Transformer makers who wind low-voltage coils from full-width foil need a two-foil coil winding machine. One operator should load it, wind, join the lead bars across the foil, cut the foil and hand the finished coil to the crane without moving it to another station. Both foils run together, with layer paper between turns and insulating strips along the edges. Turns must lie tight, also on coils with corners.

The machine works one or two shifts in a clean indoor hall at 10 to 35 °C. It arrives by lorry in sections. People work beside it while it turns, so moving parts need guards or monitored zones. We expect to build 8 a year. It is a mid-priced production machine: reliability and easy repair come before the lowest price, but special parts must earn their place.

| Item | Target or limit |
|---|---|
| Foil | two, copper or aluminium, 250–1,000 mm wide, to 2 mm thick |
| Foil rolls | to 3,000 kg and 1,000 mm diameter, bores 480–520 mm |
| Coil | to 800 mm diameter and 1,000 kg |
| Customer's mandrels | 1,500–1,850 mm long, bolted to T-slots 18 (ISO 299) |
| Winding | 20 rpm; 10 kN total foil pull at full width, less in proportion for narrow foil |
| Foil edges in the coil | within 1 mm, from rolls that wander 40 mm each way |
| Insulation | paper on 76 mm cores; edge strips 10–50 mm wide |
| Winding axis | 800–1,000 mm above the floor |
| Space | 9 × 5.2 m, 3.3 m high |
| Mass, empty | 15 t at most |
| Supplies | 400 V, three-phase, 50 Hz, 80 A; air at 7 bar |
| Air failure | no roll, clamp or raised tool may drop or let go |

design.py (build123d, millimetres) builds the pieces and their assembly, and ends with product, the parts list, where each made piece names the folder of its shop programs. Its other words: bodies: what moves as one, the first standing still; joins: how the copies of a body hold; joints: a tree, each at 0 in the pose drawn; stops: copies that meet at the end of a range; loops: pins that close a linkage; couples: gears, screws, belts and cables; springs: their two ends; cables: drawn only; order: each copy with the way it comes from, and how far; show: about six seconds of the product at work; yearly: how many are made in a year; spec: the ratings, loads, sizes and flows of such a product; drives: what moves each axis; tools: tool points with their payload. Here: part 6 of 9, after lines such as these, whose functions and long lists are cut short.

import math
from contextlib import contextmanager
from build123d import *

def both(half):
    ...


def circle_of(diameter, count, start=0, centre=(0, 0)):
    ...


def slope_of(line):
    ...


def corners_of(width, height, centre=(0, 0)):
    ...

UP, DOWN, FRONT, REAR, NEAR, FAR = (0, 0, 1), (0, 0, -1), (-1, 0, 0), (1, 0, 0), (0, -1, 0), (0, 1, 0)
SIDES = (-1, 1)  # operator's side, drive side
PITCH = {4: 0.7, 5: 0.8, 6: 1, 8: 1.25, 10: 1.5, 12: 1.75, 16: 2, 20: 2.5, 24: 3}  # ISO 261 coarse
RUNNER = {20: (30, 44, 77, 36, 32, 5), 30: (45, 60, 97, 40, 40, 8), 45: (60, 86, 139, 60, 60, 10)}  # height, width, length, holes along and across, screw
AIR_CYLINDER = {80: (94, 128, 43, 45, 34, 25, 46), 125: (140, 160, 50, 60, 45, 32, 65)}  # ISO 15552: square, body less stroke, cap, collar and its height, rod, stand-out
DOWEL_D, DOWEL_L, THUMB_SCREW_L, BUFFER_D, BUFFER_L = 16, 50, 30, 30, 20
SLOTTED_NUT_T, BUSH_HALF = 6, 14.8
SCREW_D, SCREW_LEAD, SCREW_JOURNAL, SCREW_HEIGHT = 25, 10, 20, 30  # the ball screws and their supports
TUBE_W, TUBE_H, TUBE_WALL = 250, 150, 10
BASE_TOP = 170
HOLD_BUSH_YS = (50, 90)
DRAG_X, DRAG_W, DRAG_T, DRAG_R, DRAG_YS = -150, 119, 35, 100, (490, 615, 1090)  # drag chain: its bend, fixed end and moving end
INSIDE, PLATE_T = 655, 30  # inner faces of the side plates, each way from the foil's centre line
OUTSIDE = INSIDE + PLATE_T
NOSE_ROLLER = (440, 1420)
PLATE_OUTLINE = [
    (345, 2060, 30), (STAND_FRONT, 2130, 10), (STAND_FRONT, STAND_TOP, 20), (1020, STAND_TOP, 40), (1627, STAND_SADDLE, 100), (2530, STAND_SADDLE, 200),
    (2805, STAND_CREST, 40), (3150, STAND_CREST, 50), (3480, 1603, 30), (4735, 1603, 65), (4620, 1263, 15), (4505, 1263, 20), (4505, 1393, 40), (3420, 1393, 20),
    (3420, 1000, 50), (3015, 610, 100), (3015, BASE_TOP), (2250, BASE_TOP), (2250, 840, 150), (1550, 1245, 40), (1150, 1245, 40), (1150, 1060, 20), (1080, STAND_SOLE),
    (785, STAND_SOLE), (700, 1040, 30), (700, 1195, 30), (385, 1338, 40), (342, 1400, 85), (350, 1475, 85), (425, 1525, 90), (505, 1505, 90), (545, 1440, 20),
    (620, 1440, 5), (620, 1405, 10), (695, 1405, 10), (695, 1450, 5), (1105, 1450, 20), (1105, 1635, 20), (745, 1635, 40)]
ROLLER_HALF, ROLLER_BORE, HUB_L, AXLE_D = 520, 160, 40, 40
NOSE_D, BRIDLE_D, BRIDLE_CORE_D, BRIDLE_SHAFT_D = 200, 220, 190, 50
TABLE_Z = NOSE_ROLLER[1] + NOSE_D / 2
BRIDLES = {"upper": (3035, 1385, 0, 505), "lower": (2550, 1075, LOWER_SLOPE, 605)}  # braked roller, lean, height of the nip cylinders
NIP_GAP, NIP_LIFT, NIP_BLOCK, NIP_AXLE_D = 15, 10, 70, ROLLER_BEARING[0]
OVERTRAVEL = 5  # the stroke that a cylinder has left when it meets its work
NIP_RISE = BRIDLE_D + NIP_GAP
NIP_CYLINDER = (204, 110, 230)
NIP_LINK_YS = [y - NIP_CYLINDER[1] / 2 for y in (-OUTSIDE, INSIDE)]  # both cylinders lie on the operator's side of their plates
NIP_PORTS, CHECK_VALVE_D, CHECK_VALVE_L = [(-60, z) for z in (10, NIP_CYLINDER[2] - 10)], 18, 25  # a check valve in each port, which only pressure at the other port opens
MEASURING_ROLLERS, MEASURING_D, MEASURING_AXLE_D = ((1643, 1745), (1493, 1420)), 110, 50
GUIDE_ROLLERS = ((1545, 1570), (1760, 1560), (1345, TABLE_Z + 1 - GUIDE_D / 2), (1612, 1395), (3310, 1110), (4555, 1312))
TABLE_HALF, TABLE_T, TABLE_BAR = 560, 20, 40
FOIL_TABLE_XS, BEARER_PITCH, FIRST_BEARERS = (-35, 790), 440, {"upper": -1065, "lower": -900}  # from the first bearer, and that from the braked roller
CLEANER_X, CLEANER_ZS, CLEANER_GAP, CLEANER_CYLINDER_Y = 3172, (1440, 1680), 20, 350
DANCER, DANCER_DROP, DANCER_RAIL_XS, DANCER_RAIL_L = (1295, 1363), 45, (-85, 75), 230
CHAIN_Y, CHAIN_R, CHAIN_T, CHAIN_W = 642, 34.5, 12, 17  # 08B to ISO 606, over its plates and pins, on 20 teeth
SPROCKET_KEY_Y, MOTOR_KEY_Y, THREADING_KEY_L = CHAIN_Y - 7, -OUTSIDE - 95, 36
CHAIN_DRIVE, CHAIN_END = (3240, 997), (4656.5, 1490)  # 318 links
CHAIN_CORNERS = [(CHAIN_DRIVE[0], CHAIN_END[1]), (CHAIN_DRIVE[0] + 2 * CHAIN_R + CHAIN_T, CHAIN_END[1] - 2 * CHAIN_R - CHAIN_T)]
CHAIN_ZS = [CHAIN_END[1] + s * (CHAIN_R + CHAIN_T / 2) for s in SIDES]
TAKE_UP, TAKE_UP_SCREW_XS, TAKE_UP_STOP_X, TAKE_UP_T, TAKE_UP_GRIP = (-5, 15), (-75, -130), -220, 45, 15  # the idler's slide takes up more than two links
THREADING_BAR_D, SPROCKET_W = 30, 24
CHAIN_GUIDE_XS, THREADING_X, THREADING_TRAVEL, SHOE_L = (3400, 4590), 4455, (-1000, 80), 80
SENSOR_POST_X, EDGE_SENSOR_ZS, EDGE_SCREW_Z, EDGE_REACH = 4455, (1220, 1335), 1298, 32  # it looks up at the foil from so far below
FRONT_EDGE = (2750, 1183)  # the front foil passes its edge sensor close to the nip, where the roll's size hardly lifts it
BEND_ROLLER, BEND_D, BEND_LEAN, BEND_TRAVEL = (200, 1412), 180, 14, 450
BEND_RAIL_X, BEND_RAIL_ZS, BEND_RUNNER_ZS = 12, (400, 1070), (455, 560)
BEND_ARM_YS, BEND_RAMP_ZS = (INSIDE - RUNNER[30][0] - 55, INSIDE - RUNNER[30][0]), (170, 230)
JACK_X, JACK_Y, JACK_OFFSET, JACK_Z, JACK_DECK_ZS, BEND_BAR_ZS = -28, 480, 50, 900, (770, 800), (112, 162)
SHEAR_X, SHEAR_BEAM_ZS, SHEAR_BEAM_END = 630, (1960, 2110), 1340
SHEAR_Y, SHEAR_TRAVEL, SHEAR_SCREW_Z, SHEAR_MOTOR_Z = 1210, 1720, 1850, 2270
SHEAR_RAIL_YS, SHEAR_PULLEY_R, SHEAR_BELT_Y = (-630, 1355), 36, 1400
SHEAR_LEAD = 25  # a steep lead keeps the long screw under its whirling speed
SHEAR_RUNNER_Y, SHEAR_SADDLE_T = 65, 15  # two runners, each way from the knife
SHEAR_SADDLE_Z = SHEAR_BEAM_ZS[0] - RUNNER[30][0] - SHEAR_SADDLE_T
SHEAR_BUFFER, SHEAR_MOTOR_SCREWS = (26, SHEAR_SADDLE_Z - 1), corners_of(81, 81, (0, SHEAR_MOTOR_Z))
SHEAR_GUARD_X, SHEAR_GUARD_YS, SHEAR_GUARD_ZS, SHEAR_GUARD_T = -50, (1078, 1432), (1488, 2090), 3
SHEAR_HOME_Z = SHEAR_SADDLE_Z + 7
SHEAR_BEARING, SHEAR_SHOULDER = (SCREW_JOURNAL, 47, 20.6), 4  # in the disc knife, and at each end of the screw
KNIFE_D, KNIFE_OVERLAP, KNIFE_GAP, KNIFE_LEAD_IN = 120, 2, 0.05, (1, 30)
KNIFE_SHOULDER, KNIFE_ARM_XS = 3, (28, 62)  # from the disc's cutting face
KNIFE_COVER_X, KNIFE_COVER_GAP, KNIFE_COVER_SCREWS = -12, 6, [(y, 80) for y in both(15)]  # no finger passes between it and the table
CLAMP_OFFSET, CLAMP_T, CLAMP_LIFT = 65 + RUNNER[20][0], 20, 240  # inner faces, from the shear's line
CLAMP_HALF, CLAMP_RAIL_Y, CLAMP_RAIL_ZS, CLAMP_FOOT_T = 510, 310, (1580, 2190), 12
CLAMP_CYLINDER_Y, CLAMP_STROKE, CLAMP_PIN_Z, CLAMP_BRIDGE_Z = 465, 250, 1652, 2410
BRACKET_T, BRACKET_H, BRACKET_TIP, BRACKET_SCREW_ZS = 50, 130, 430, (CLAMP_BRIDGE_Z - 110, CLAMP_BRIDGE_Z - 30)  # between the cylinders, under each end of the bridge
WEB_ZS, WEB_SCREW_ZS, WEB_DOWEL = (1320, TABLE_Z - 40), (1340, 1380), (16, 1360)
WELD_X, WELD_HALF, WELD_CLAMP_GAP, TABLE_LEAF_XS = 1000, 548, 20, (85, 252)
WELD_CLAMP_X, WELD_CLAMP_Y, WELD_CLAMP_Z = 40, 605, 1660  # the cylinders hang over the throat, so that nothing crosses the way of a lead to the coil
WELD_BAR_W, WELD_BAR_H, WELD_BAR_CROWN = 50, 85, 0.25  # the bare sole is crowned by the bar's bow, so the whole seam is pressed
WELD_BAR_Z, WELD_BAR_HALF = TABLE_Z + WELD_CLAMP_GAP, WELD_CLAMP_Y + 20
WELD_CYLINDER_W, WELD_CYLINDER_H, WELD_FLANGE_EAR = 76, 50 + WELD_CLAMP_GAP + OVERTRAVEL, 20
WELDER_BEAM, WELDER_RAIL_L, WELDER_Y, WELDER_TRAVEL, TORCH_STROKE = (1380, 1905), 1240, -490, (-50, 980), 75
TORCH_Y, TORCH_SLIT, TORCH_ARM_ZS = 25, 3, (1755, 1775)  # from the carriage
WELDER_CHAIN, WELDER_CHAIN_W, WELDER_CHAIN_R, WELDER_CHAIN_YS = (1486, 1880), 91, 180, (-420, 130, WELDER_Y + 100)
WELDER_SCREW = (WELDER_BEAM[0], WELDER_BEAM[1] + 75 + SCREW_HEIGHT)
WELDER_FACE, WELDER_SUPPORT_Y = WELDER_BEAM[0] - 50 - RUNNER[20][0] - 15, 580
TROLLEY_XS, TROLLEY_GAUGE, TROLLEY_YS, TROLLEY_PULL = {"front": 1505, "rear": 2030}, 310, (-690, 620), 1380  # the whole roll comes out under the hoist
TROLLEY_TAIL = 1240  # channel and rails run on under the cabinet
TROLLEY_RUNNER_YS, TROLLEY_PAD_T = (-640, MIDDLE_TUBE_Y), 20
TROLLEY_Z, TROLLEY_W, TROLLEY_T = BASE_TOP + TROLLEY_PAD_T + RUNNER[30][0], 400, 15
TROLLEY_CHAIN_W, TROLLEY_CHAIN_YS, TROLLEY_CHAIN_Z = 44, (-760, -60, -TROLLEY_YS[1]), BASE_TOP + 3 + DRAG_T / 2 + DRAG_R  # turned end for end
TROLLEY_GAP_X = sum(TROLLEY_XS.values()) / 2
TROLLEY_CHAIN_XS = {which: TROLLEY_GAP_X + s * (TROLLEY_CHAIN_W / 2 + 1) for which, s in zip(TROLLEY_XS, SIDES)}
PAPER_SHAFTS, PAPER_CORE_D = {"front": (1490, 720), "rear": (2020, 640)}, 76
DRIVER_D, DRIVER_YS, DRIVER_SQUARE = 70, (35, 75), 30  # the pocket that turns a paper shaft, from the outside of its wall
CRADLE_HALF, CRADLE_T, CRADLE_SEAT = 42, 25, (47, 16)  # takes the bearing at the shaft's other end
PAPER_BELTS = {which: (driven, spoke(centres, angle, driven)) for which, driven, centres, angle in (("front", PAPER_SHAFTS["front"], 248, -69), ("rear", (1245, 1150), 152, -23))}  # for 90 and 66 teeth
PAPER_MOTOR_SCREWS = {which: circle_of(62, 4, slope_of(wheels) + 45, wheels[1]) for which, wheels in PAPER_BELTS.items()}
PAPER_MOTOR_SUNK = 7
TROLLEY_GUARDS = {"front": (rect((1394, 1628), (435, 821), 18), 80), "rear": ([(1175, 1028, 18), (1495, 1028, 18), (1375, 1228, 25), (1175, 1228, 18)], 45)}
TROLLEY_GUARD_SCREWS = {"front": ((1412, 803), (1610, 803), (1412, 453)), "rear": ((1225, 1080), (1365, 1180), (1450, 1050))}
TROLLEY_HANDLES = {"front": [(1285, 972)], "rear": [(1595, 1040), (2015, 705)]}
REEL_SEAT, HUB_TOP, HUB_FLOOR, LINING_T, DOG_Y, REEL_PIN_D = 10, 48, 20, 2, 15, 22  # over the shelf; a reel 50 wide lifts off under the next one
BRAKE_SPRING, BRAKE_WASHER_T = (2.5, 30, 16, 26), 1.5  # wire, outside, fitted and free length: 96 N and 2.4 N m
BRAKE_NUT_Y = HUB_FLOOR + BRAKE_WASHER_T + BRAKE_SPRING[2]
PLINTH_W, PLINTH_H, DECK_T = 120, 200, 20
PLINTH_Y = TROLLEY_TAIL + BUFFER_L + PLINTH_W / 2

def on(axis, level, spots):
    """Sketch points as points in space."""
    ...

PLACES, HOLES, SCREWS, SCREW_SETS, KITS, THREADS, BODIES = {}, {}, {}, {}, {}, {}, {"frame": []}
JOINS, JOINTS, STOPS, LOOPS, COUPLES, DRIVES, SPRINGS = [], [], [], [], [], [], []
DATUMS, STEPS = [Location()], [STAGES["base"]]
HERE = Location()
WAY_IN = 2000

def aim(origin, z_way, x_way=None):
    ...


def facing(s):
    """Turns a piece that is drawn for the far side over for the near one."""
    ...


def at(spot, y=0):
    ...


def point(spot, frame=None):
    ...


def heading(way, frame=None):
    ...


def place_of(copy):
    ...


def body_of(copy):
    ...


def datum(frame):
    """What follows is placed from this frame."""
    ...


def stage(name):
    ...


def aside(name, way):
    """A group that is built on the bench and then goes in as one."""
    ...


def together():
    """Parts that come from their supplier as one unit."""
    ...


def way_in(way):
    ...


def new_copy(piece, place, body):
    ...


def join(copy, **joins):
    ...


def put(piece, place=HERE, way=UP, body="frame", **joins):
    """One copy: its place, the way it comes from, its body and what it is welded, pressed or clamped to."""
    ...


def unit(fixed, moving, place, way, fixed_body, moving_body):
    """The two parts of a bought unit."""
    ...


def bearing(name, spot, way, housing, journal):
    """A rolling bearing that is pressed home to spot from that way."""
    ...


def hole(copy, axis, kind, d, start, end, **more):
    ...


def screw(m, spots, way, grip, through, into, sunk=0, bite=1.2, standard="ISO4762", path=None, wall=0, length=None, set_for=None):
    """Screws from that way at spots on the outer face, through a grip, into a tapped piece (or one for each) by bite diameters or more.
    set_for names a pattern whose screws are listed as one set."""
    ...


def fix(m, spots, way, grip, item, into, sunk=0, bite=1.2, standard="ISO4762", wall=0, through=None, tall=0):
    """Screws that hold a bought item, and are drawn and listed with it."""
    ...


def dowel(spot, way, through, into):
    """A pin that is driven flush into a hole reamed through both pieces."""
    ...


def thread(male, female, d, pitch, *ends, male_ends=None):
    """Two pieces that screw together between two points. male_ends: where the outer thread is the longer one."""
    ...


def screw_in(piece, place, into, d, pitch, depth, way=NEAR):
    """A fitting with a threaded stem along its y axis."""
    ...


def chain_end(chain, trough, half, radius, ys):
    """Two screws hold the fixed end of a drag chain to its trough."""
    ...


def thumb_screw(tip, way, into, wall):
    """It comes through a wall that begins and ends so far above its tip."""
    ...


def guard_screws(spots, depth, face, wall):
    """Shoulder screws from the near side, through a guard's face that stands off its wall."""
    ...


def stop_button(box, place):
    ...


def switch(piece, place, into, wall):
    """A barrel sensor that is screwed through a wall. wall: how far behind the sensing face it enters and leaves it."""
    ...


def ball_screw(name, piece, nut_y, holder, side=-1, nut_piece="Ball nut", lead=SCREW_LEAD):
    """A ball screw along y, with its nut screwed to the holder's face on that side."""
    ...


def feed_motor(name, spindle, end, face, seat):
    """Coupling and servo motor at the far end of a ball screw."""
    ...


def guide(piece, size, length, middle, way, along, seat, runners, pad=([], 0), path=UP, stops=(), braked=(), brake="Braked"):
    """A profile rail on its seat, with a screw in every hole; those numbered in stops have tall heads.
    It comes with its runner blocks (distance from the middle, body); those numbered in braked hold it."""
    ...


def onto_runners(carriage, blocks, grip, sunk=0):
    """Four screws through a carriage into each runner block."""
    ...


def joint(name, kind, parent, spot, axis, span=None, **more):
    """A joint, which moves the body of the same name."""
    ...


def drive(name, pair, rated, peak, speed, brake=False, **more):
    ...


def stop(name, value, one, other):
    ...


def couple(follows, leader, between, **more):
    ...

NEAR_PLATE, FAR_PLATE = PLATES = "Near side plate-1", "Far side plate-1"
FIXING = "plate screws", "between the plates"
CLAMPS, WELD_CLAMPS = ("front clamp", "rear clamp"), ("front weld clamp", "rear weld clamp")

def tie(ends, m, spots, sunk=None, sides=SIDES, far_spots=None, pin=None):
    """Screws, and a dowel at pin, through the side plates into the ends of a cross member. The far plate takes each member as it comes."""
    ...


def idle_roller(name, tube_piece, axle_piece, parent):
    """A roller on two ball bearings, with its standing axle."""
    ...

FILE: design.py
def bridle(level):
    """A braked roller gives the foil its tension; a nip roller presses the foil on it."""
    braked, nip = level + " brake roller", level + " nip"
    rise, depth = BRIDLES[level][3], NIP_CYLINDER[1]
    joint(braked, "hinge", "frame", (0, 0, 0), FAR)
    joint(nip, "slide", "frame", (0, INSIDE, NIP_RISE), UP, (-NIP_GAP - OVERTRAVEL, NIP_LIFT))

    def cylinder(y, axle):
        with aside(f"{nip} cylinder {y > 0:d}", NEAR if y < 0 else FAR):
            link = put(level.capitalize() + " nip link", Pos(0, y, NIP_RISE), body=nip)
            eye = link if y > 0 else put("Hold bush", Pos(0, y - sum(HOLD_BUSH_YS) / 2, NIP_RISE), NEAR, nip, press=link)  # bushed down to the axle's end
            join(eye, press=axle)
            pair = unit("Nip cylinder", "Nip cylinder rod", Pos(0, y, rise), UP, "frame", nip)
        thread(pair[1], link, 20, 1.5, (0, y, rise - 70), (0, y, rise - 40))
        return pair

    def screw_on(pair, side):
        fix(10, on("y", NIP_LINK_YS[side] - depth / 2, corners_of(164, 140, (0, rise + 115))), NEAR, depth, pair[0], PLATES[side], sunk=15)
        for x, z in NIP_PORTS:
            hole(PLATES[side], aim((x, NIP_LINK_YS[side] + depth / 2, rise + z), NEAR), "way", CHECK_VALVE_D + 4, 0, PLATE_T)

    with stage("between the plates"):
        with aside(braked, NEAR):
            spindle, core = put("Bridle shaft", body=braked), put("Bridle core", way=NEAR, body=braked)
            for s in SIDES:
                put("Bridle hub", Pos(0, s * (ROLLER_HALF - HUB_L / 2 - 8), 0), (0, s, 0), braked, weld=[spindle, core])
            put("Bridle cover", way=NEAR, body=braked, glue=core)
            housings = [put("Bridle bearing", Pos(0, s * INSIDE, 0) * facing(s), (0, s, 0)) for s in SIDES]
            put("Motor key", body=braked, press=spindle)
        for s, housing, plate, when in zip(SIDES, housings, PLATES, FIXING):
            with stage(when):
                fix(16, on("y", s * (INSIDE - 18), corners_of(111, 111)), (0, -s, 0), 18, housing, plate, standard="ISO4017", wall=PLATE_T, bite=1.5)
        with aside(nip, NEAR):
            with datum(Pos(0, 0, NIP_RISE)):
                axle, core = idle_roller(nip + " roller", "Bridle core", "Nip axle", nip)
                put("Bridle cover", way=NEAR, body=nip + " roller", glue=core)
            far = cylinder(NIP_LINK_YS[1], axle)
            for s in SIDES:
                put("Nip block", Pos(0, s * (INSIDE + PLATE_T / 2), NIP_RISE) * facing(s), (0, s, 0), nip, press=axle)
        screw_on(far, 1)
        bearers, under = (FIRST_BEARERS[level], FIRST_BEARERS[level] + BEARER_PITCH), BRIDLE_D / 2 - TABLE_T - TABLE_BAR / 2
        bars = [put("Table bearer", Pos(x, 0, under), NEAR) for x in bearers]
        table = put("Foil table", Pos(bearers[0], 0, BRIDLE_D / 2), NEAR)
        for x, y, bar in zip(bearers, both(TABLE_HALF - 20), bars):
            tie(bar, 12, [(x, under)])
            screw(6, [(x, y, BRIDLE_D / 2)], UP, TABLE_T, table, bar, sunk=8)
    with stage("outside"):
        screw_on(cylinder(NIP_LINK_YS[0], axle), 0)
        motor = unit("Bridle motor", "Bridle motor hub", Pos(0, OUTSIDE, 0), FAR, "frame", braked)
        join(motor[1], press=spindle)
        fix(12, on("y", OUTSIDE + 20, corners_of(190, 190)), FAR, 20, motor[0], FAR_PLATE)
    drive(braked, motor, 900, 1800, 570, brake=True)
    drive(nip, far, 9400, 9400, 50, brake=True)


def fit_foil_path():
    for level in ("lower", "upper"):
        with datum(at(BRIDLES[level]) * Rot(0, BRIDLES[level][2], 0)):
            bridle(level)
    with stage("between the plates"):
        with datum(at(NOSE_ROLLER)), aside("nose roller", NEAR):
            axle, _ = idle_roller("nose roller", "Nose roller", "Nose axle", "frame")
            with together():
                put("Encoder ring", Pos(0, -ROLLER_HALF, 0), NEAR, "nose roller", press=f"Roller hub-{len(PLACES['Roller hub']) - 1}")
                put("Length encoder", Pos(0, -ROLLER_HALF - 35, 0), NEAR, clamp=axle)
        for k, spot in enumerate(MEASURING_ROLLERS):
            unit("Measuring axle", "Measuring roller", at(spot), NEAR, "frame", f"measuring roller {k + 1}")
            joint(f"measuring roller {k + 1}", "hinge", "frame", (spot[0], 0, spot[1]), FAR)
        for k, spot in enumerate(GUIDE_ROLLERS):
            axle, _ = unit("Guide axle", "Guide roller", at(spot), NEAR, "frame", f"guide roller {k + 1}")
            joint(f"guide roller {k + 1}", "hinge", "frame", (spot[0], 0, spot[1]), FAR)
            tie(axle, 16, [spot])
        with datum(at(FRONT_EDGE, INSIDE) * Pos(0, 0, -EDGE_REACH - EDGE_SENSOR_ZS[1])):
            screw(8, [(x, PLATE_T, EDGE_SCREW_Z) for x in both(20)], FAR, PLATE_T, FAR_PLATE, put("Edge sensor", way=NEAR), sunk=20)
        spreader = (2890, 1665)
        tie(bar := put("Guide bar", at(spreader), NEAR), 16, [spreader], sunk=22)
        put("Spreader collar", at(spreader), NEAR, glue=bar)
        with datum(Pos(CLEANER_X, 0, 0)), aside("foil cleaner", NEAR):
            low, high = CLEANER_ZS[0] + 40, CLEANER_ZS[1] - 40
            wiper = put("Cleaner bar", Pos(0, 0, high - 110), body="cleaner")
            rams = [unit("Cleaner cylinder", "Cleaner cylinder rod", Pos(0, y, high), UP, "frame", "cleaner") for y in both(CLEANER_CYLINDER_Y)]
            upper = put("Cleaner beam", Pos(0, 0, CLEANER_ZS[1]))
            for y, ram in zip(both(CLEANER_CYLINDER_Y), rams):
                thread(ram[1], wiper, 10, PITCH[10], (0, y, high - 103), (0, y, high - 85))
                screw(6, [(0, y + v, high + 80) for v in both(26)], UP, 80, upper, ram[0], sunk=60)
            put("Cleaner felt", Pos(0, 0, high - 125), DOWN, "cleaner", glue=wiper)
            put("Cleaner felt", Pos(0, 0, low), REAR, glue=(lower := put("Cleaner beam", Pos(0, 0, CLEANER_ZS[0]), DOWN)))
            joint("cleaner", "slide", "frame", (0, CLEANER_CYLINDER_Y, high), DOWN, (0, CLEANER_GAP + OVERTRAVEL))
            drive("cleaner", rams[1], 960, 960, 50)
        for beam, z in zip((lower, upper), CLEANER_ZS):
            tie(beam, 8, [(CLEANER_X, z - 20)], far_spots=[(CLEANER_X, z + 20)])
    with stage("outside"):
        screw(8, on("y", -OUTSIDE - 25, corners_of(56, 56, GUIDE_ROLLERS[-1])), NEAR, 25, put("Guide roller plate", at(GUIDE_ROLLERS[-1], -OUTSIDE), NEAR), NEAR_PLATE, sunk=15)
        for s, plate in zip(SIDES, PLATES):
            cap = put("Nose cap", at(NOSE_ROLLER, s * OUTSIDE) * facing(s), [(0, s * 60, 0), (-WAY_IN, 0, 0)], press="Nose axle-1")
            screw(8, on("y", s * (OUTSIDE + 14), circle_of(114, 6, 30, NOSE_ROLLER)), (0, s, 0), 14, cap, plate, sunk=7)
            for spot in MEASURING_ROLLERS:
                screw(8, on("y", s * (OUTSIDE + 15), circle_of(144, 4, 0, spot)), (0, s, 0), 15, put("Measuring flange", at(spot, s * OUTSIDE) * facing(s), (0, s, 0)), plate, sunk=7)


def fit_dancer():
    """A roller on two air-loaded slides keeps the layer paper taut."""
    face = OUTSIDE + RUNNER[20][0] + 15
    with datum(at(DANCER)):
        joint("dancer", "slide", "frame", (DANCER_RAIL_XS[0], OUTSIDE, 0), DOWN, (0, DANCER_DROP))
        joint("dancer roller", "hinge", "dancer", (0, 0, 0), FAR)
        with stage("between the plates"):
            axle, _ = unit("Dancer axle", "Guide roller", HERE, NEAR, "dancer", "dancer roller")
        with stage("outside"):
            for s, plate in zip(SIDES, PLATES):
                way, y = (0, s, 0), s * (face - 7.5)
                runners = [guide("Dancer rail", 20, DANCER_RAIL_L, (x, s * OUTSIDE, 35), way, UP, plate, [(-5, "dancer")])[1][0] for x in DANCER_RAIL_XS[s > 0:]]  # the far end follows on one rail
                with aside(f"dancer slide {s + 1}", way):
                    slide = put("Dancer slide", Pos(0, y, 0), body="dancer")
                    ram = unit("Dancer cylinder", "Dancer cylinder rod", Pos(10, y, 0), UP, "frame", "dancer")
                thread(ram[1], slide, 10, PITCH[10], (10, y, 62), (10, y, 78))
                onto_runners(slide, runners, 15, sunk=8)
                screw(6, [(10 + x, s * (OUTSIDE + 75), 247) for x in both(20)], way, 75, ram[0], plate, sunk=55)
                cap = put("Dancer cap", Pos(0, s * (face + 3), 0), way, "dancer")
                screw(5, on("y", s * (face + 6), circle_of(92, 4, 45)), way, 6, cap, slide, wall=15)
                screw(12, [(0, s * (face + 6), 0)], way, 6, cap, axle)
            screw_in("Dancer regulator", Pos(-85, -OUTSIDE, 236), NEAR_PLATE, 20, 1.5, 20)
    drive("dancer", ram, 2000, 2360, 100)


def fit_threader():
    """Two chains carry a bar that brings the end of the rear foil over the front decoiler to the cleaner; from there it is fed into the open nip by hand."""
    name, turning = "threading bar", "threading shaft"
    joint(turning, "hinge", "frame", (CHAIN_DRIVE[0], 0, CHAIN_DRIVE[1]), FAR)
    joint(name, "slide", "frame", (THREADING_X, CHAIN_Y, CHAIN_ZS[1]), REAR, THREADING_TRAVEL)
    with stage("between the plates"):
        put("Roller bush", at(CHAIN_DRIVE, INSIDE + PLATE_T / 2), NEAR, press=FAR_PLATE)
        with aside(turning, NEAR):
            spindle, wheels = put("Threading shaft", at(CHAIN_DRIVE), NEAR, turning), {}
            for s in (1, -1):
                put("Threading key", at(CHAIN_DRIVE, s * SPROCKET_KEY_Y), UP, turning, press=spindle)
                wheels[s] = put("Drive sprocket", at(CHAIN_DRIVE, s * CHAIN_Y), (0, s, 0), turning, press=spindle)
    with stage("outside"):
        put("Roller bush", at(CHAIN_DRIVE, -INSIDE - PLATE_T / 2), NEAR, press=NEAR_PLATE)
        with aside(name, UP):
            bar = put("Threading bar", Pos(THREADING_X, 0, CHAIN_ZS[1]), body=name)
            for y in (-375, 0, 375):  # they pinch the foil in the slit
                thumb_screw((THREADING_X, y, CHAIN_ZS[1] + 1.6), DOWN, bar, (3.2, 1.6 + THREADING_BAR_D / 2))
            shoes = [put("Threading shoe", Pos(THREADING_X, 0, CHAIN_ZS[1]) * facing(s), (0, s, 0), name, press=bar) for s in SIDES]
            rails = {(s, z): put("Chain guide", Pos(0, s * INSIDE, z) * facing(s), (0, s, 0)) for s in SIDES for z in CHAIN_ZS}
        for (s, z), rail in rails.items():
            screw(5, [(x, s * (INSIDE - 30), z + s * v) for x, v in ((3560, 18.5), (4300, -18.5))], (0, -s, 0), 30, rail, PLATES[s > 0], sunk=21)
        for end in THREADING_TRAVEL:
            stop(name, end, shoes[1], rail)
        for s, plate in zip(SIDES, PLATES):
            inward, idler = [(0, -s * 60, 0), (0, 0, 1200)], f"chain idler {(s + 3) // 2}"
            for spot in CHAIN_CORNERS:
                screw(12, on("y", s * (INSIDE - 25), [spot]), (0, -s, 0), 25, put("Chain deflector", at(spot, s * INSIDE) * facing(s), inward), plate, sunk=13)
            stud, wheel = unit("Idler stud", "Idler sprocket", at(CHAIN_END, s * INSIDE) * facing(s), [inward[0], (100, 0, 0), inward[1]], "frame", idler)
            with datum(place_of(stud)):
                for xs, through in ((TAKE_UP_SCREW_XS, []), ([TAKE_UP_STOP_X], None)):
                    fix(10, [(x, -TAKE_UP_T, 0) for x in xs], NEAR, TAKE_UP_T, stud, plate, sunk=TAKE_UP_T - TAKE_UP_GRIP, through=through)
            chain = put("Threading chain" if s > 0 else "Near threading chain", Pos(0, s * CHAIN_Y, 0), "threaded")
            joint(idler, "hinge", "frame", (CHAIN_END[0], s * CHAIN_Y, CHAIN_END[1]), FAR)
            couple(idler, turning, (wheel, wheels[s]), belt=chain)
        put("Threading key", at(CHAIN_DRIVE, MOTOR_KEY_Y), UP, turning, press=spindle)
        lean = Rot(0, -47, 0)
        with datum(at(CHAIN_DRIVE, -OUTSIDE) * lean):
            with together():
                motor = [put("Threading motor", way=NEAR), put("Threading motor hub", lean.inverse(), NEAR, turning)]
            join(motor[1], press=spindle)
            fix(8, on("y", -14, corners_of(50, 124)), NEAR, 14, motor[0], NEAR_PLATE)
        drive(turning, motor, 90, 135, 270)
        couple(name, turning, (shoes[1], wheels[1]), belt=chain)
        for s, edge, share in zip(SIDES, (PLATE_OUTLINE[9:11], PLATE_OUTLINE[7:9]), (0.55, 0.7)):
            spot = [a + share * (b - a) for a, b in zip(*edge)]
            screw_in("Foil sensor", at(spot, s * (INSIDE + PLATE_T / 2)) * Rot(0, -slope_of(edge), 0) * Rot(-90, 0, 0), PLATES[s > 0], 12, 1, 15, [(0, -30, 0), (0, 0, s * WAY_IN)])
        with datum(Pos(SENSOR_POST_X, OUTSIDE, 0)):
            post = put("Sensor post", Pos(0, 40, 0))
            screw(8, [(x, -PLATE_T, 1582) for x in both(20)], NEAR, PLATE_T + 5, FAR_PLATE, post, sunk=9)
            screw(8, [(x, 80, EDGE_SCREW_Z) for x in both(20)], FAR, 80, post, put("Edge sensor", way=NEAR), sunk=10)
            boom = put("Sensor boom", Pos(0, 0, 1700), NEAR)
            screw(6, [(20 * s, -14, 1700 + 22 * s) for s in SIDES], NEAR, 19, boom, post)
            for y, lean in ((-170, -60), (-225, -125)):
                put("Diameter sensor", Pos(0, y, 1700) * Rot(0, lean, 0) * facing(1 if lean > -90 else -1), NEAR, clamp=boom)


def fit_bending_roller():
    name, turning = "bending roller lift", "jack shaft"
    length, middle = BEND_RAIL_ZS[1] - BEND_RAIL_ZS[0], sum(BEND_RAIL_ZS) / 2
    with datum(at(BEND_ROLLER) * Rot(0, BEND_LEAN, 0)), stage("outside"):
        joint(name, "slide", "frame", (BEND_RAIL_X, INSIDE, middle), UP, (0, BEND_TRAVEL))
        joint(turning, "hinge", "frame", (JACK_X - JACK_OFFSET, 0, JACK_Z), FAR)
        runners = [guide("Bending rail", 30, length, (BEND_RAIL_X, s * INSIDE, middle), (0, -s, 0), UP, plate, [(z - middle, name) for z in BEND_RUNNER_ZS], path=[(0, 0, 20), (900, 0, 0)])[1] for s, plate in zip(SIDES, PLATES)]
        with aside(name, [(0, 0, -300), (-WAY_IN, 0, 0)]):
            axle, _ = idle_roller("bending roller", "Bending roller", "Bending axle", name)
            bar = put("Bending bar", body=name)
            arms = [put(side + " bending arm", way=(0, s, 0), body=name, press=axle) for s, side in zip(SIDES, ("Near", "Far"))]
            for s, arm in zip(SIDES, arms):
                screw(10, [(x, s * (BEND_ARM_YS[0] + 30), sum(BEND_BAR_ZS) / 2) for x in (-30, -4)], (0, s, 0), 30, arm, bar, sunk=15)
        for arm, row in zip(arms, runners):
            onto_runners(arm, row, BEND_ARM_YS[1] - BEND_ARM_YS[0], sunk=44)
        with aside("jacks", [(0, 0, 40), (-WAY_IN, 0, 0)]):
            deck = put("Jack deck")
            with together():
                motor = unit("Jack motor", "Jack motor shaft", Pos(JACK_X - JACK_OFFSET, 0, JACK_Z), UP, "frame", turning)
                jacks = [unit("Screw jack", "Jack screw", Pos(JACK_X, s * JACK_Y, 0), UP, "frame", name) for s in SIDES]
            screw(10, on("z", JACK_DECK_ZS[0], corners_of(100, 80, (JACK_X - JACK_OFFSET, -40))), DOWN, 30, deck, motor[0], sunk=15)
            for s, jack in zip(SIDES, jacks):
                fix(10, on("z", JACK_DECK_ZS[1] + 15, corners_of(152, 80, (JACK_X - 22, s * JACK_Y))), UP, 15, jack[0], deck)
                thread(jack[1], bar, 20, 1.5, *[(JACK_X, s * JACK_Y, BEND_BAR_ZS[1] - v) for v in (35, 0)])
        for s, plate in zip(SIDES, PLATES):
            screw(12, [(x, s * OUTSIDE, sum(JACK_DECK_ZS) / 2) for x in (-112, -89)], (0, s, 0), PLATE_T, plate, deck, sunk=13)
            for x in (-134, -67):  # the dowels take the jacks' thrust
                dowel((x, s * OUTSIDE, sum(JACK_DECK_ZS) / 2), (0, s, 0), plate, deck)
    couple(turning, name, (motor[1], jack[1]), ratio=360, unit=True)
    drive(name, motor, 22000, 33000, 11.5, brake=True)

def fit_shear():
    """Two clamps hold the foil on the anvil, and a disc knife runs between them along a straight one."""
    name, bottom, level = "shear", SHEAR_BEAM_ZS[0], sum(SHEAR_BEAM_ZS) / 2
    knife, plate_y = TABLE_Z + KNIFE_D / 2 - KNIFE_OVERLAP, SHEAR_BEAM_END + 20
    with datum(Pos(SHEAR_X, 0, 0)):
        joint(name, "slide", "frame", (0, SHEAR_Y, bottom), NEAR, (0, SHEAR_TRAVEL))
        with stage("between the plates"):
            web = put("Table web", way=NEAR)
            tie(web, 12, [(0, z) for z in WEB_SCREW_ZS], pin=WEB_DOWEL)
            anvil = put("Anvil", Pos(0, 0, TABLE_Z), NEAR, weld=web)
            screw(6, [(-11, y, TABLE_Z) for y in (-525, 0, 525)], UP, 25, put("Straight knife", Pos(0, 0, TABLE_Z), NEAR), anvil, sunk=8)
            with aside("shear beam", NEAR):
                beam = put("Shear beam", Pos(0, 0, level))
                lug = put("Beam end", Pos(100, INSIDE - 10, level), REAR, weld=beam)
                cap = put("Beam end", Pos(0, SHEAR_BEAM_END + 10, level), FAR, weld=beam)
                end = put("Shear near plate", Pos(0, -INSIDE, 0), NEAR, weld=beam)
                rings = unit("Shear bearing outer ring", "Shear bearing inner ring", aim((0, SHEAR_SHOULDER + SHEAR_BEARING[2] - INSIDE, SHEAR_SCREW_Z), NEAR), FAR, "frame", name + " screw")
                join(rings[0], press=end)
                middle, length = sum(SHEAR_RAIL_YS) / 2, SHEAR_RAIL_YS[1] - SHEAR_RAIL_YS[0]
                _, runners = guide("Shear rail", 30, length, (0, middle, bottom), DOWN, FAR, beam, [(SHEAR_Y + y - middle, name) for y in both(SHEAR_RUNNER_Y)])
                screw_in("Buffer", at(SHEAR_BUFFER, 20 - INSIDE) * facing(-1), end, 8, PITCH[8], 8)
                with aside("shear carriage", DOWN):
                    saddle = put("Shear saddle", Pos(0, SHEAR_Y, SHEAR_SADDLE_Z), body=name)
                    carriage = put("Shear carriage", Pos(0, SHEAR_Y, 0), DOWN, name, weld=saddle)
                onto_runners(saddle, runners, SHEAR_SADDLE_T, sunk=4)
                with datum(Pos(0, SHEAR_Y, knife) * Rot(0, 0, -90)):
                    disc_knife(carriage)
                with datum(Pos(0, SHEAR_Y, knife)):
                    screw(6, on("x", KNIFE_COVER_X, KNIFE_COVER_SCREWS), FRONT, KNIFE_ARM_XS[0] - KNIFE_COVER_X, put("Knife cover", way=FRONT, body=name), carriage, sunk=20)
                with datum(Pos(0, 0, SHEAR_SCREW_Z)):
                    spindle = ball_screw(name, "Shear screw", SHEAR_Y + 30, carriage, 1, "Shear nut", SHEAR_LEAD)
                join(rings[1], press=spindle)
                cases = [clamp(s, side, beam, level) for s, side in zip(SIDES, ("front", "rear"))]
                with aside("clamp bridge", UP):
                    bridge = put("Clamp bridge", Pos(0, 0, CLAMP_BRIDGE_Z))
                    brackets = [put("Bridge bracket", Pos(0, 0, CLAMP_BRIDGE_Z) * Rot(0, 0, 90 - 90 * s), DOWN, weld=bridge) for s in SIDES]
                for spot, case in cases[0] + cases[1]:
                    screw(10, on("z", CLAMP_BRIDGE_Z + 20, corners_of(72, 72, spot)), UP, 20, bridge, case, sunk=6)
                screw(8, [(0, y, CLAMP_BRIDGE_Z + 60) for y in both(330)], UP, 40, put("Bridge profile", Pos(0, 0, CLAMP_BRIDGE_Z + 40)), bridge, sunk=14)
            tie(bridge, 10, [(x, CLAMP_BRIDGE_Z + 10) for x in (-45, 130)])
            tie(brackets, 12, [(0, z) for z in BRACKET_SCREW_ZS], pin=(0, sum(BRACKET_SCREW_ZS) / 2))
            tie(end, 12, [(0, level + v) for v in both(40)], sides=[-1], pin=(0, level))
            tie(lug, 12, [(100, level + v) for v in both(40)], sides=[1], pin=(100, level))
        with stage("outside"):
            with aside("shear motor plate", FAR):
                plate = put("Shear motor plate", Pos(0, plate_y, 0))
                bearing("Shear bearing", (0, plate_y + 20 - SHEAR_SHOULDER, SHEAR_SCREW_Z), NEAR, plate, spindle)
                switch("Proximity switch", Pos(0, plate_y - 18, SHEAR_HOME_Z) * facing(-1), plate, (38, 18))
                screw_in("Buffer", at(SHEAR_BUFFER, plate_y), plate, 8, PITCH[8], 8)
            screw(12, [(0, plate_y + 20, level + v) for v in both(40)], FAR, 20, plate, cap, sunk=12)
            motor = unit("Shear motor", "Shear motor shaft", Pos(0, plate_y, SHEAR_MOTOR_Z), [(0, -60, 0), (0, 0, 500)], "frame", "shear motor")
            screw(8, on("y", plate_y + 20, SHEAR_MOTOR_SCREWS), FAR, 20, [], motor[0], sunk=11)
            pulleys = [put("Belt pulley", Pos(0, SHEAR_BELT_Y, z) * Rot(0, 0, turn), FAR, body_of(hub), press=hub) for turn, z, hub in ((0, SHEAR_MOTOR_Z, motor[1]), (180, SHEAR_SCREW_Z, spindle))]
            joint("shear motor", "hinge", "frame", (0, plate_y, SHEAR_MOTOR_Z), FAR)
            couple("shear motor", name + " screw", pulleys, belt=put("Shear belt", Pos(0, SHEAR_BELT_Y, 0), "wound"))
            with aside("shear guard", FAR):
                put("Shear belt guard", way=REAR, weld=(guard := put("Shear guard")))
            screw(6, [(SHEAR_GUARD_X - SHEAR_GUARD_T, y, level) for y in (1110, 1310)], FRONT, SHEAR_GUARD_T, guard, beam)
    drive(name, motor, 4000, 8000, 235, brake=True)


def disc_knife(carriage):
    """The disc runs on a bearing without end float. One nut holds it on its pin, the other locks the pin in the carriage."""
    name, shear, back = "disc knife", body_of(carriage), KNIFE_ARM_XS[1]
    with aside("knife head", NEAR):
        pin = new_copy("Knife pin", HERE, shear)
        bearing("Shear bearing", (0, KNIFE_SHOULDER, 0), FAR, put("Disc knife", body=name), pin)
        STEPS[-1].append({"put": [pin], **way_in(FAR)})
        nut, tip = put("Slotted nut", Pos(0, KNIFE_SHOULDER, 0) * facing(-1), NEAR, shear), KNIFE_SHOULDER - SLOTTED_NUT_T
        thread(pin, nut, 20, 1, (0, KNIFE_SHOULDER, 0), (0, tip, 0), male_ends=[(0, tip - 2, 0), (0, KNIFE_SHOULDER - 1, 0)])
    stem = [(0, KNIFE_SHOULDER + SHEAR_BEARING[2] + 5, 0), (0, back + 13, 0)]
    for female, span in ((carriage, KNIFE_ARM_XS), (put("Slotted nut", Pos(0, back, 0), FAR, shear), (back, back + SLOTTED_NUT_T))):
        thread(pin, female, 20, 1, *[(0, y, 0) for y in span], male_ends=stem)
    joint(name, "hinge", shear, (0, KNIFE_SHOULDER + SHEAR_BEARING[2] / 2, 0), FAR)


def clamp(s, side, beam, level):
    """Without air, springs close a brake on each rail and check valves shut the cylinders, so a raised clamp stays up."""
    name, x, way = side + " clamp", s * (CLAMP_OFFSET + CLAMP_T / 2), (s, 0, 0)
    face, middle = CLAMP_BRIDGE_Z - AIR_CYLINDER[80][1] - CLAMP_STROKE, sum(CLAMP_RAIL_ZS) / 2
    joint(name, "slide", "frame", (x, CLAMP_RAIL_Y, level), UP, (0, CLAMP_LIFT))
    cases, runners = [], []
    with aside(name, way):
        plate = put(side.capitalize() + " clamp", Pos(x, 0, 0), body=name)
        put("Clamp foot", Pos(s * (CLAMP_OFFSET + CLAMP_T - 42), 0, TABLE_Z), DOWN, name, weld=plate)
        for y in both(CLAMP_RAIL_Y):
            runners += guide("Clamp rail", 20, CLAMP_RAIL_ZS[1] - CLAMP_RAIL_ZS[0], (s * CLAMP_OFFSET, y, middle), (-s, 0, 0), UP, plate, [(level - middle, "frame")], braked=[0])[1]
        pad = put("Clamp runner plate", Pos(s * 57.5, 0, level) * Rot(0, 0, 90 - 90 * s), (-s, 0, 0))
        onto_runners(pad, runners, 15, sunk=8)
    screw(12, [(s * 65, y, level) for y in both(CLAMP_RAIL_Y + 88)], way, 15, pad, beam, bite=1)
    for k, y in enumerate(both(CLAMP_CYLINDER_Y), 1):
        upended, rod, pin = Pos(x, y, face) * Rot(180, 0, 90 + 90 * s), f"{name} rod {k}", (x, y, CLAMP_PIN_Z)
        pair = new_copy("Clamp cylinder", upended, "frame"), new_copy("Clamp cylinder rod", upended * Pos(0, 0, CLAMP_LIFT + 5), rod)
        STEPS[-1].append({"put": list(pair), **way_in(UP)})
        put("Fork pin", Pos(pin) * Rot(0, 0, 90 * s), way, rod, press=pair[1])
        joint(rod, "slide", "frame", (x, y, face), UP)
        LOOPS.append({"between": [rod, name], "at": point(pin), "axis": heading(way)})
        cases.append(((x, y), pair[0]))
    drive(name, pair, 5400, 6000, 150, brake=True)
    return cases


def weld_clamp(s, name):
    """A crowned bar that two cylinders push down. Each bar has its own valve: one holds the lead, the other the foil."""
    flange, ears = WELD_CYLINDER_W / 2, corners_of(50, WELD_CYLINDER_H + WELD_FLANGE_EAR, (0, WELD_CYLINDER_H / 2))
    with aside(name, NEAR):
        bar, rams = put("Weld clamp bar", Pos(0, 0, WELD_BAR_Z) * Rot(0, 0, 90 - 90 * s), body=name), []
        for side, plate in zip(SIDES, PLATES):
            with datum(Pos(0, side * WELD_CLAMP_Y, WELD_CLAMP_Z) * Rot(0, 0, 90 - 90 * side)):
                rams.append(unit("Weld clamp cylinder", "Weld clamp rod", HERE, UP, "frame", name))
                fix(8, on("y", flange, ears), NEAR, INSIDE - WELD_CLAMP_Y - flange, rams[-1][0], plate)
        screw(10, [(0, y, WELD_BAR_Z) for y in both(WELD_CLAMP_Y)], DOWN, WELD_BAR_H, bar, [ram[1] for ram in rams], sunk=WELD_BAR_H - 15)
    joint(name, "slide", "frame", (0, WELD_CLAMP_Y, WELD_CLAMP_Z), DOWN, (0, WELD_CLAMP_GAP))
    drive(name, rams[1], 3740, 3740, 50, brake=True)


def fit_welder():
    """The lead bar is clamped on the foil over a copper bar, and a TIG torch runs along the seam."""
    name, lift = "welder traverse", "torch lift"
    (beam_x, beam_z), bed_z = WELDER_BEAM, TABLE_Z - TABLE_T
    joint(name, "slide", "frame", (beam_x - 50, WELDER_Y, beam_z), FAR, WELDER_TRAVEL)
    joint(lift, "slide", name, (WELDER_FACE - 30, WELDER_Y, 1850), DOWN, (0, TORCH_STROKE))
    with stage("between the plates"):
        with aside("weld table", NEAR):
            web = put("Table web", Pos(WELD_X, 0, 0))
            bed = put("Weld bed", Pos(0, 0, bed_z))
            screw(8, on("z", TABLE_Z, corners_of(36, 1070, (WELD_X, 0))), UP, 40, [put("Backing bar", Pos(WELD_X, 0, TABLE_Z)), bed], web, sunk=10)
            for turn in (0, 180):
                put("Table leaf", Pos(WELD_X, 0, TABLE_Z) * Rot(0, 0, turn), glue=bed)
        tie(web, 12, [(WELD_X, z) for z in WEB_SCREW_ZS], pin=(WELD_X + WEB_DOWEL[0], WEB_DOWEL[1]))
        for s, hold in zip(SIDES, WELD_CLAMPS):
            with datum(Pos(WELD_X + s * WELD_CLAMP_X, 0, 0)):
                weld_clamp(s, hold)
        with aside("welder", UP):
            beam = put("Welder beam", at(WELDER_BEAM))
            ends = [put("Beam end", at(WELDER_BEAM, s * (INSIDE - 10)), (0, s, 0), weld=beam) for s in SIDES]
            trough = put("Welder chain trough", way=REAR, weld=beam)
            with datum(at(WELDER_CHAIN)):
                chain_end(put("Welder drag chain"), trough, 30, WELDER_CHAIN_R, WELDER_CHAIN_YS)
            runners = [guide("Welder rail", 20, WELDER_RAIL_L, (beam_x - 50, 0, beam_z + v), FRONT, FAR, beam, [(WELDER_Y, name)], stops=(0, -1))[1][0] for v in both(45)]
            with aside("welder carriage", FRONT):
                carriage = put("Welder carriage", Pos(WELDER_FACE, WELDER_Y, 0), body=name)
                put("Hose saddle", Pos(WELDER_FACE, WELDER_Y, 0), body=name, weld=carriage)
                put("Chain arm", at(WELDER_CHAIN, WELDER_CHAIN_YS[2] - 20) * Pos(WELDER_CHAIN_W / 2, 0, WELDER_CHAIN_R + DRAG_T / 2), REAR, name, weld=carriage)
                with datum(at(WELDER_SCREW)):
                    spindle = ball_screw(name, "Welder screw", WELDER_Y, put("Welder nut holder", Pos(0, WELDER_Y, 0), REAR, name, weld=carriage))
            onto_runners(carriage, runners, 15, sunk=8)
            with datum(at(WELDER_SCREW)):
                for s in SIDES:
                    screw(8, [(x, s * WELDER_SUPPORT_Y, 0) for x in both(32)], UP, SCREW_HEIGHT, put("Screw support", Pos(0, s * WELDER_SUPPORT_Y, 0), (0, s, 0)), beam)
            with datum(Pos(WELDER_FACE, WELDER_Y, 0)):
                slide = unit("Torch slide", "Torch slide ram", HERE, FRONT, name, lift)
                fix(8, [(-60, 32 * s, 1910 + 85 * s) for s in SIDES], FRONT, 60, slide[0], carriage, sunk=16)
                fix(6, [(-170, 100, z) for z in (1845, 1975)], FRONT, 170, put("Wire feeder", way=FRONT, body=name), carriage, sunk=150)
            arm = put("Torch arm", Pos(0, WELDER_Y, 0), DOWN, lift)
            screw(12, [(WELDER_FACE - 30, WELDER_Y, TORCH_ARM_ZS[0])], DOWN, 20, arm, slide[1])
            put("Torch", Pos(WELD_X, WELDER_Y + TORCH_Y, TABLE_Z + TORCH_STROKE + 3) * Rot(90, 0, 0), DOWN, lift, clamp=arm)
            screw(6, [(WELD_X - 24, WELDER_Y + TORCH_Y - 24, sum(TORCH_ARM_ZS) / 2)], NEAR, 25.5, arm, arm, sunk=10, wall=22.5)
        tie(ends, 12, [(beam_x, beam_z + v) for v in both(40)], pin=WELDER_BEAM)
    with stage("outside"), datum(at(WELDER_SCREW)):
        drive(name, feed_motor(name, spindle, OUTSIDE - 35, OUTSIDE, FAR_PLATE), 1350, 4000, 200)
    drive(lift, slide, 750, 750, 100)


def box_guard(piece, place, depth, screws, wall):
    """A flat face with a welded rim, screwed to the wall behind it."""
    with aside(piece, NEAR):
        put(piece + " rim", place, FAR, body_of(wall), weld=(face := put(piece + " face", place, body=body_of(wall))))
    guard_screws(on("y", place.position.Y, screws), depth, face, wall)


def station(piece, spot, face, depth, half, wall, stop_spot=None, upright=False):
    box = put(piece, at(spot, face), NEAR, body_of(wall))
    fix(5, [(spot[0] + v * (not upright), face - depth, spot[1] + v * upright) for v in both(half)], NEAR, depth, box, wall, sunk=depth - 8)
    if stop_spot:
        stop_button(box, at(spot, face - depth) * at(stop_spot))


def paper_shaft(name, driven_wall, idle_wall):
    """The shaft with its roll drops into the driver and the cradle, and a screw across each keeps it there."""
    (near, far), trolley, (diameter, width) = TROLLEY_YS, body_of(driven_wall), CRADLE_SEAT
    wall, jaw, cheek = far - TROLLEY_T, (DRIVER_D - DRIVER_SQUARE) / 2, CRADLE_HALF - diameter / 2
    cradle = put("Paper shaft cradle", Pos(0, wall, 0), UP, trolley, weld=idle_wall)
    put("Lead screw bush", Pos(0, near, 0), NEAR, trolley, press=driven_wall)
    driver = put("Paper shaft driver", Pos(0, near, 0), [(0, 80, 0), (0, 0, WAY_IN)], name)
    with together():
        spindle = put("Paper shaft", body=name)
        put("Paper shaft bearing", Pos(0, wall - width, 0), body=trolley)
    screw(8, [(-DRIVER_D / 2, near + sum(DRIVER_YS) / 2, 0)], FRONT, jaw, driver, spindle, sunk=12, wall=DRIVER_SQUARE)
    screw(8, [(-CRADLE_HALF, wall - width / 2, diameter / 2 + 4.1)], FRONT, 2 * CRADLE_HALF - cheek, cradle, cradle, wall=cheek)
    joint(name, "hinge", trolley, (0, 0, 0), FAR)
    return driver


def fit_trolleys():
    near, far = TROLLEY_YS
    middle = (near + TROLLEY_TAIL) / 2
    with stage("base"):
        plinth = put("Cabinet plinth", Pos(0, PLINTH_Y, BASE_TOP + PLINTH_H / 2), weld="Far front tube-1")
        tray = put("Trolley chain tray", Pos(TROLLEY_GAP_X, 0, BASE_TOP), weld=["Middle tube-1", "Stand tube-1"])
    for which, x in TROLLEY_XS.items():
        name, title, unwind = which + " paper trolley", which.capitalize(), which + " paper shaft"
        belted, motor_name = unwind if which == "front" else "paper feed roller", which + " paper motor"
        joint(name, "slide", "frame", (x + TROLLEY_GAUGE / 2, near, TROLLEY_Z), NEAR, (0, TROLLEY_PULL))
        with stage("base"):
            stand_out, s = TROLLEY_Z - 3 - BASE_TOP, 1 if which == "front" else -1
            switch("Proximity switch", Pos(x, TROLLEY_TAIL - 15, BASE_TOP + stand_out) * Rot(90, 0, 0), "Far front tube-1", (stand_out, stand_out + TUBE_WALL))
            buffers = [screw_in("Buffer", Pos(x + u, TROLLEY_TAIL + BUFFER_L, TROLLEY_Z + TROLLEY_T / 2), plinth, 8, PITCH[8], 8) for u in both(35)]
            with datum(Pos(TROLLEY_CHAIN_XS[which], 0, TROLLEY_CHAIN_Z) * Rot(0, 0, 180)):
                chain_end(put("Trolley drag chain"), tray, 9, DRAG_R, TROLLEY_CHAIN_YS)
            with aside(name, UP):
                channel = put("Trolley channel", Pos(x, 0, TROLLEY_Z), body=name)
                stop(name, 0, channel, buffers[0])
                back = put(title + " trolley back", Pos(0, far - TROLLEY_T, 0), UP, name, weld=channel)
                put("Chain arm", Pos(TROLLEY_GAP_X - s, far + 20, TROLLEY_CHAIN_Z + DRAG_R + DRAG_T / 2) * Rot(0, 0, 90 - 90 * s), FAR, name, weld=back)
                face = put(title + " trolley face", Pos(0, near, 0), NEAR, name, weld=channel)
                end_for_end = Pos(0, near + far, 0) * Rot(0, 0, 180)
                with datum(at(PAPER_SHAFTS[which]) * (HERE if which == "front" else end_for_end)):
                    shafts = {unwind: paper_shaft(unwind, *((face, back) if which == "front" else (back, face)))}
                if which == "rear":
                    with datum(at(PAPER_BELTS[which][0])):
                        put("Lead screw bush", Pos(0, near, 0), NEAR, name, press=face)
                        shafts[belted] = put("Paper feed roller", way=FAR, body=belted)
                        put("Feed roller bush", Pos(0, far, 0), FAR, name, press=back)
                        joint(belted, "hinge", name, (0, 0, 0), FAR)
                driven, driving = at(PAPER_BELTS[which][0], near), at(PAPER_BELTS[which][1], near) * Rot(0, 90 - 90 * s, 0)
                with datum(driving * Pos(0, TROLLEY_T, 0)), together():
                    motor = put("Paper motor", Pos(0, 60, 0) * Rot(0, 0, 90), [(0, 60, 0), (-1200, 0, 0)], name), put("Paper motor shaft", body=motor_name)
                    joint(motor_name, "hinge", name, (0, 0, 0), FAR)
                screw(6, on("y", near, PAPER_MOTOR_SCREWS[which]), NEAR, TROLLEY_T, [], motor[0], sunk=PAPER_MOTOR_SUNK)
                pulleys = [put("Belt pulley", driven * Pos(0, -20, 0), NEAR, belted, press=shafts[belted]), put("Belt pulley", driving * Pos(0, -20, 0) * Rot(0, 0, 180), NEAR, motor_name, press=motor[1])]
                couple(motor_name, belted, pulleys[::-1], belt=put(title + " paper belt", Pos(0, near - 20, 0), "wound", name))
                drive(belted, motor, 45, 120, 1800)
                if which == "rear":
                    with datum(at(PAPER_SHAFTS[which], far)):
                        motor = unit("Paper shaft motor", "Paper shaft motor hub", HERE, FAR, name, unwind)
                        join(motor[1], press=shafts[unwind])
                        fix(6, on("y", 8, circle_of(100, 4)), FAR, 8, motor[0], back)
                    drive(unwind, motor, 45, 120, 1800)
                    station("Trolley button box", (1986, 803), near, 50, 128, face)
                    with datum(Pos(2035, near, 500) * Rot(0, -45, 0)):
                        fix(5, [(-82, -6, v) for v in both(9)], NEAR, 6, put("Paper roll sensor", way=NEAR, body=name), face)
                for u, v in TROLLEY_HANDLES[which]:
                    screw(8, [(u + d, near + TROLLEY_T, v) for d in both(100)], FAR, TROLLEY_T, face, put("Trolley handle", Pos(u, near, v), NEAR, name), sunk=6)
                depth = TROLLEY_GUARDS[which][1]
                box_guard(title + " belt guard", Pos(0, near - depth, 0), depth, TROLLEY_GUARD_SCREWS[which], face)
                runners = []
                for u in both(TROLLEY_GAUGE / 2):
                    runners += guide("Trolley rail", 30, TROLLEY_TAIL - near, (x + u, middle, TROLLEY_Z), DOWN, FAR, channel, [(y - middle, "frame") for y in TROLLEY_RUNNER_YS], stops=[-1], braked=[1] * (u > 0))[1]
                pad = put("Trolley pad", Pos(x, 0, BASE_TOP), DOWN)
                onto_runners(pad, runners, TROLLEY_PAD_T, sunk=9)
            for y, tube in zip(TROLLEY_RUNNER_YS, ("Near front tube-1", "Middle tube-1")):
                screw(8, [(x + u, y, BASE_TOP + TROLLEY_PAD_T) for u in both(TROLLEY_GAUGE / 2 + 43)], UP, TROLLEY_PAD_T, pad, tube, sunk=9, bite=1)


def braked_reel(name, shelf):
    """A spring presses the hub on a lining on its shelf; a screw's head on the hub takes the reel's core."""
    feeder_name, foot = body_of(shelf), (0, HUB_FLOOR + BRAKE_WASHER_T, 0)
    pin = put("Reel pin", way=NEAR, body=feeder_name, press=shelf)
    put("Reel brake lining", way=FAR, body=feeder_name, glue=shelf)
    hub = put("Reel hub", way=FAR, body=name)
    screw(5, [(45, DOG_Y, 0)], REAR, 0, [], hub)
    put("Reel brake washer", way=FAR, body=name)
    spring = put("Reel brake spring", aim(foot, FAR), FAR, feeder_name)
    SPRINGS.append({"copy": spring, "from": [name, point(foot)], "to": [feeder_name, point((0, BRAKE_NUT_Y, 0))]})
    nut = put("Slotted nut", Pos(0, BRAKE_NUT_Y + SLOTTED_NUT_T, 0) * facing(-1), FAR, feeder_name)
    thread(pin, nut, 20, 1, (0, BRAKE_NUT_Y, 0), (0, BRAKE_NUT_Y + SLOTTED_NUT_T, 0), male_ends=[(0, HUB_FLOOR + 11, 0), (0, HUB_TOP, 0)])
    put("Strip reel", way=FAR, body=name, rests=hub)
    joint(name, "hinge", feeder_name, (0, REEL_SEAT, 0), FAR)
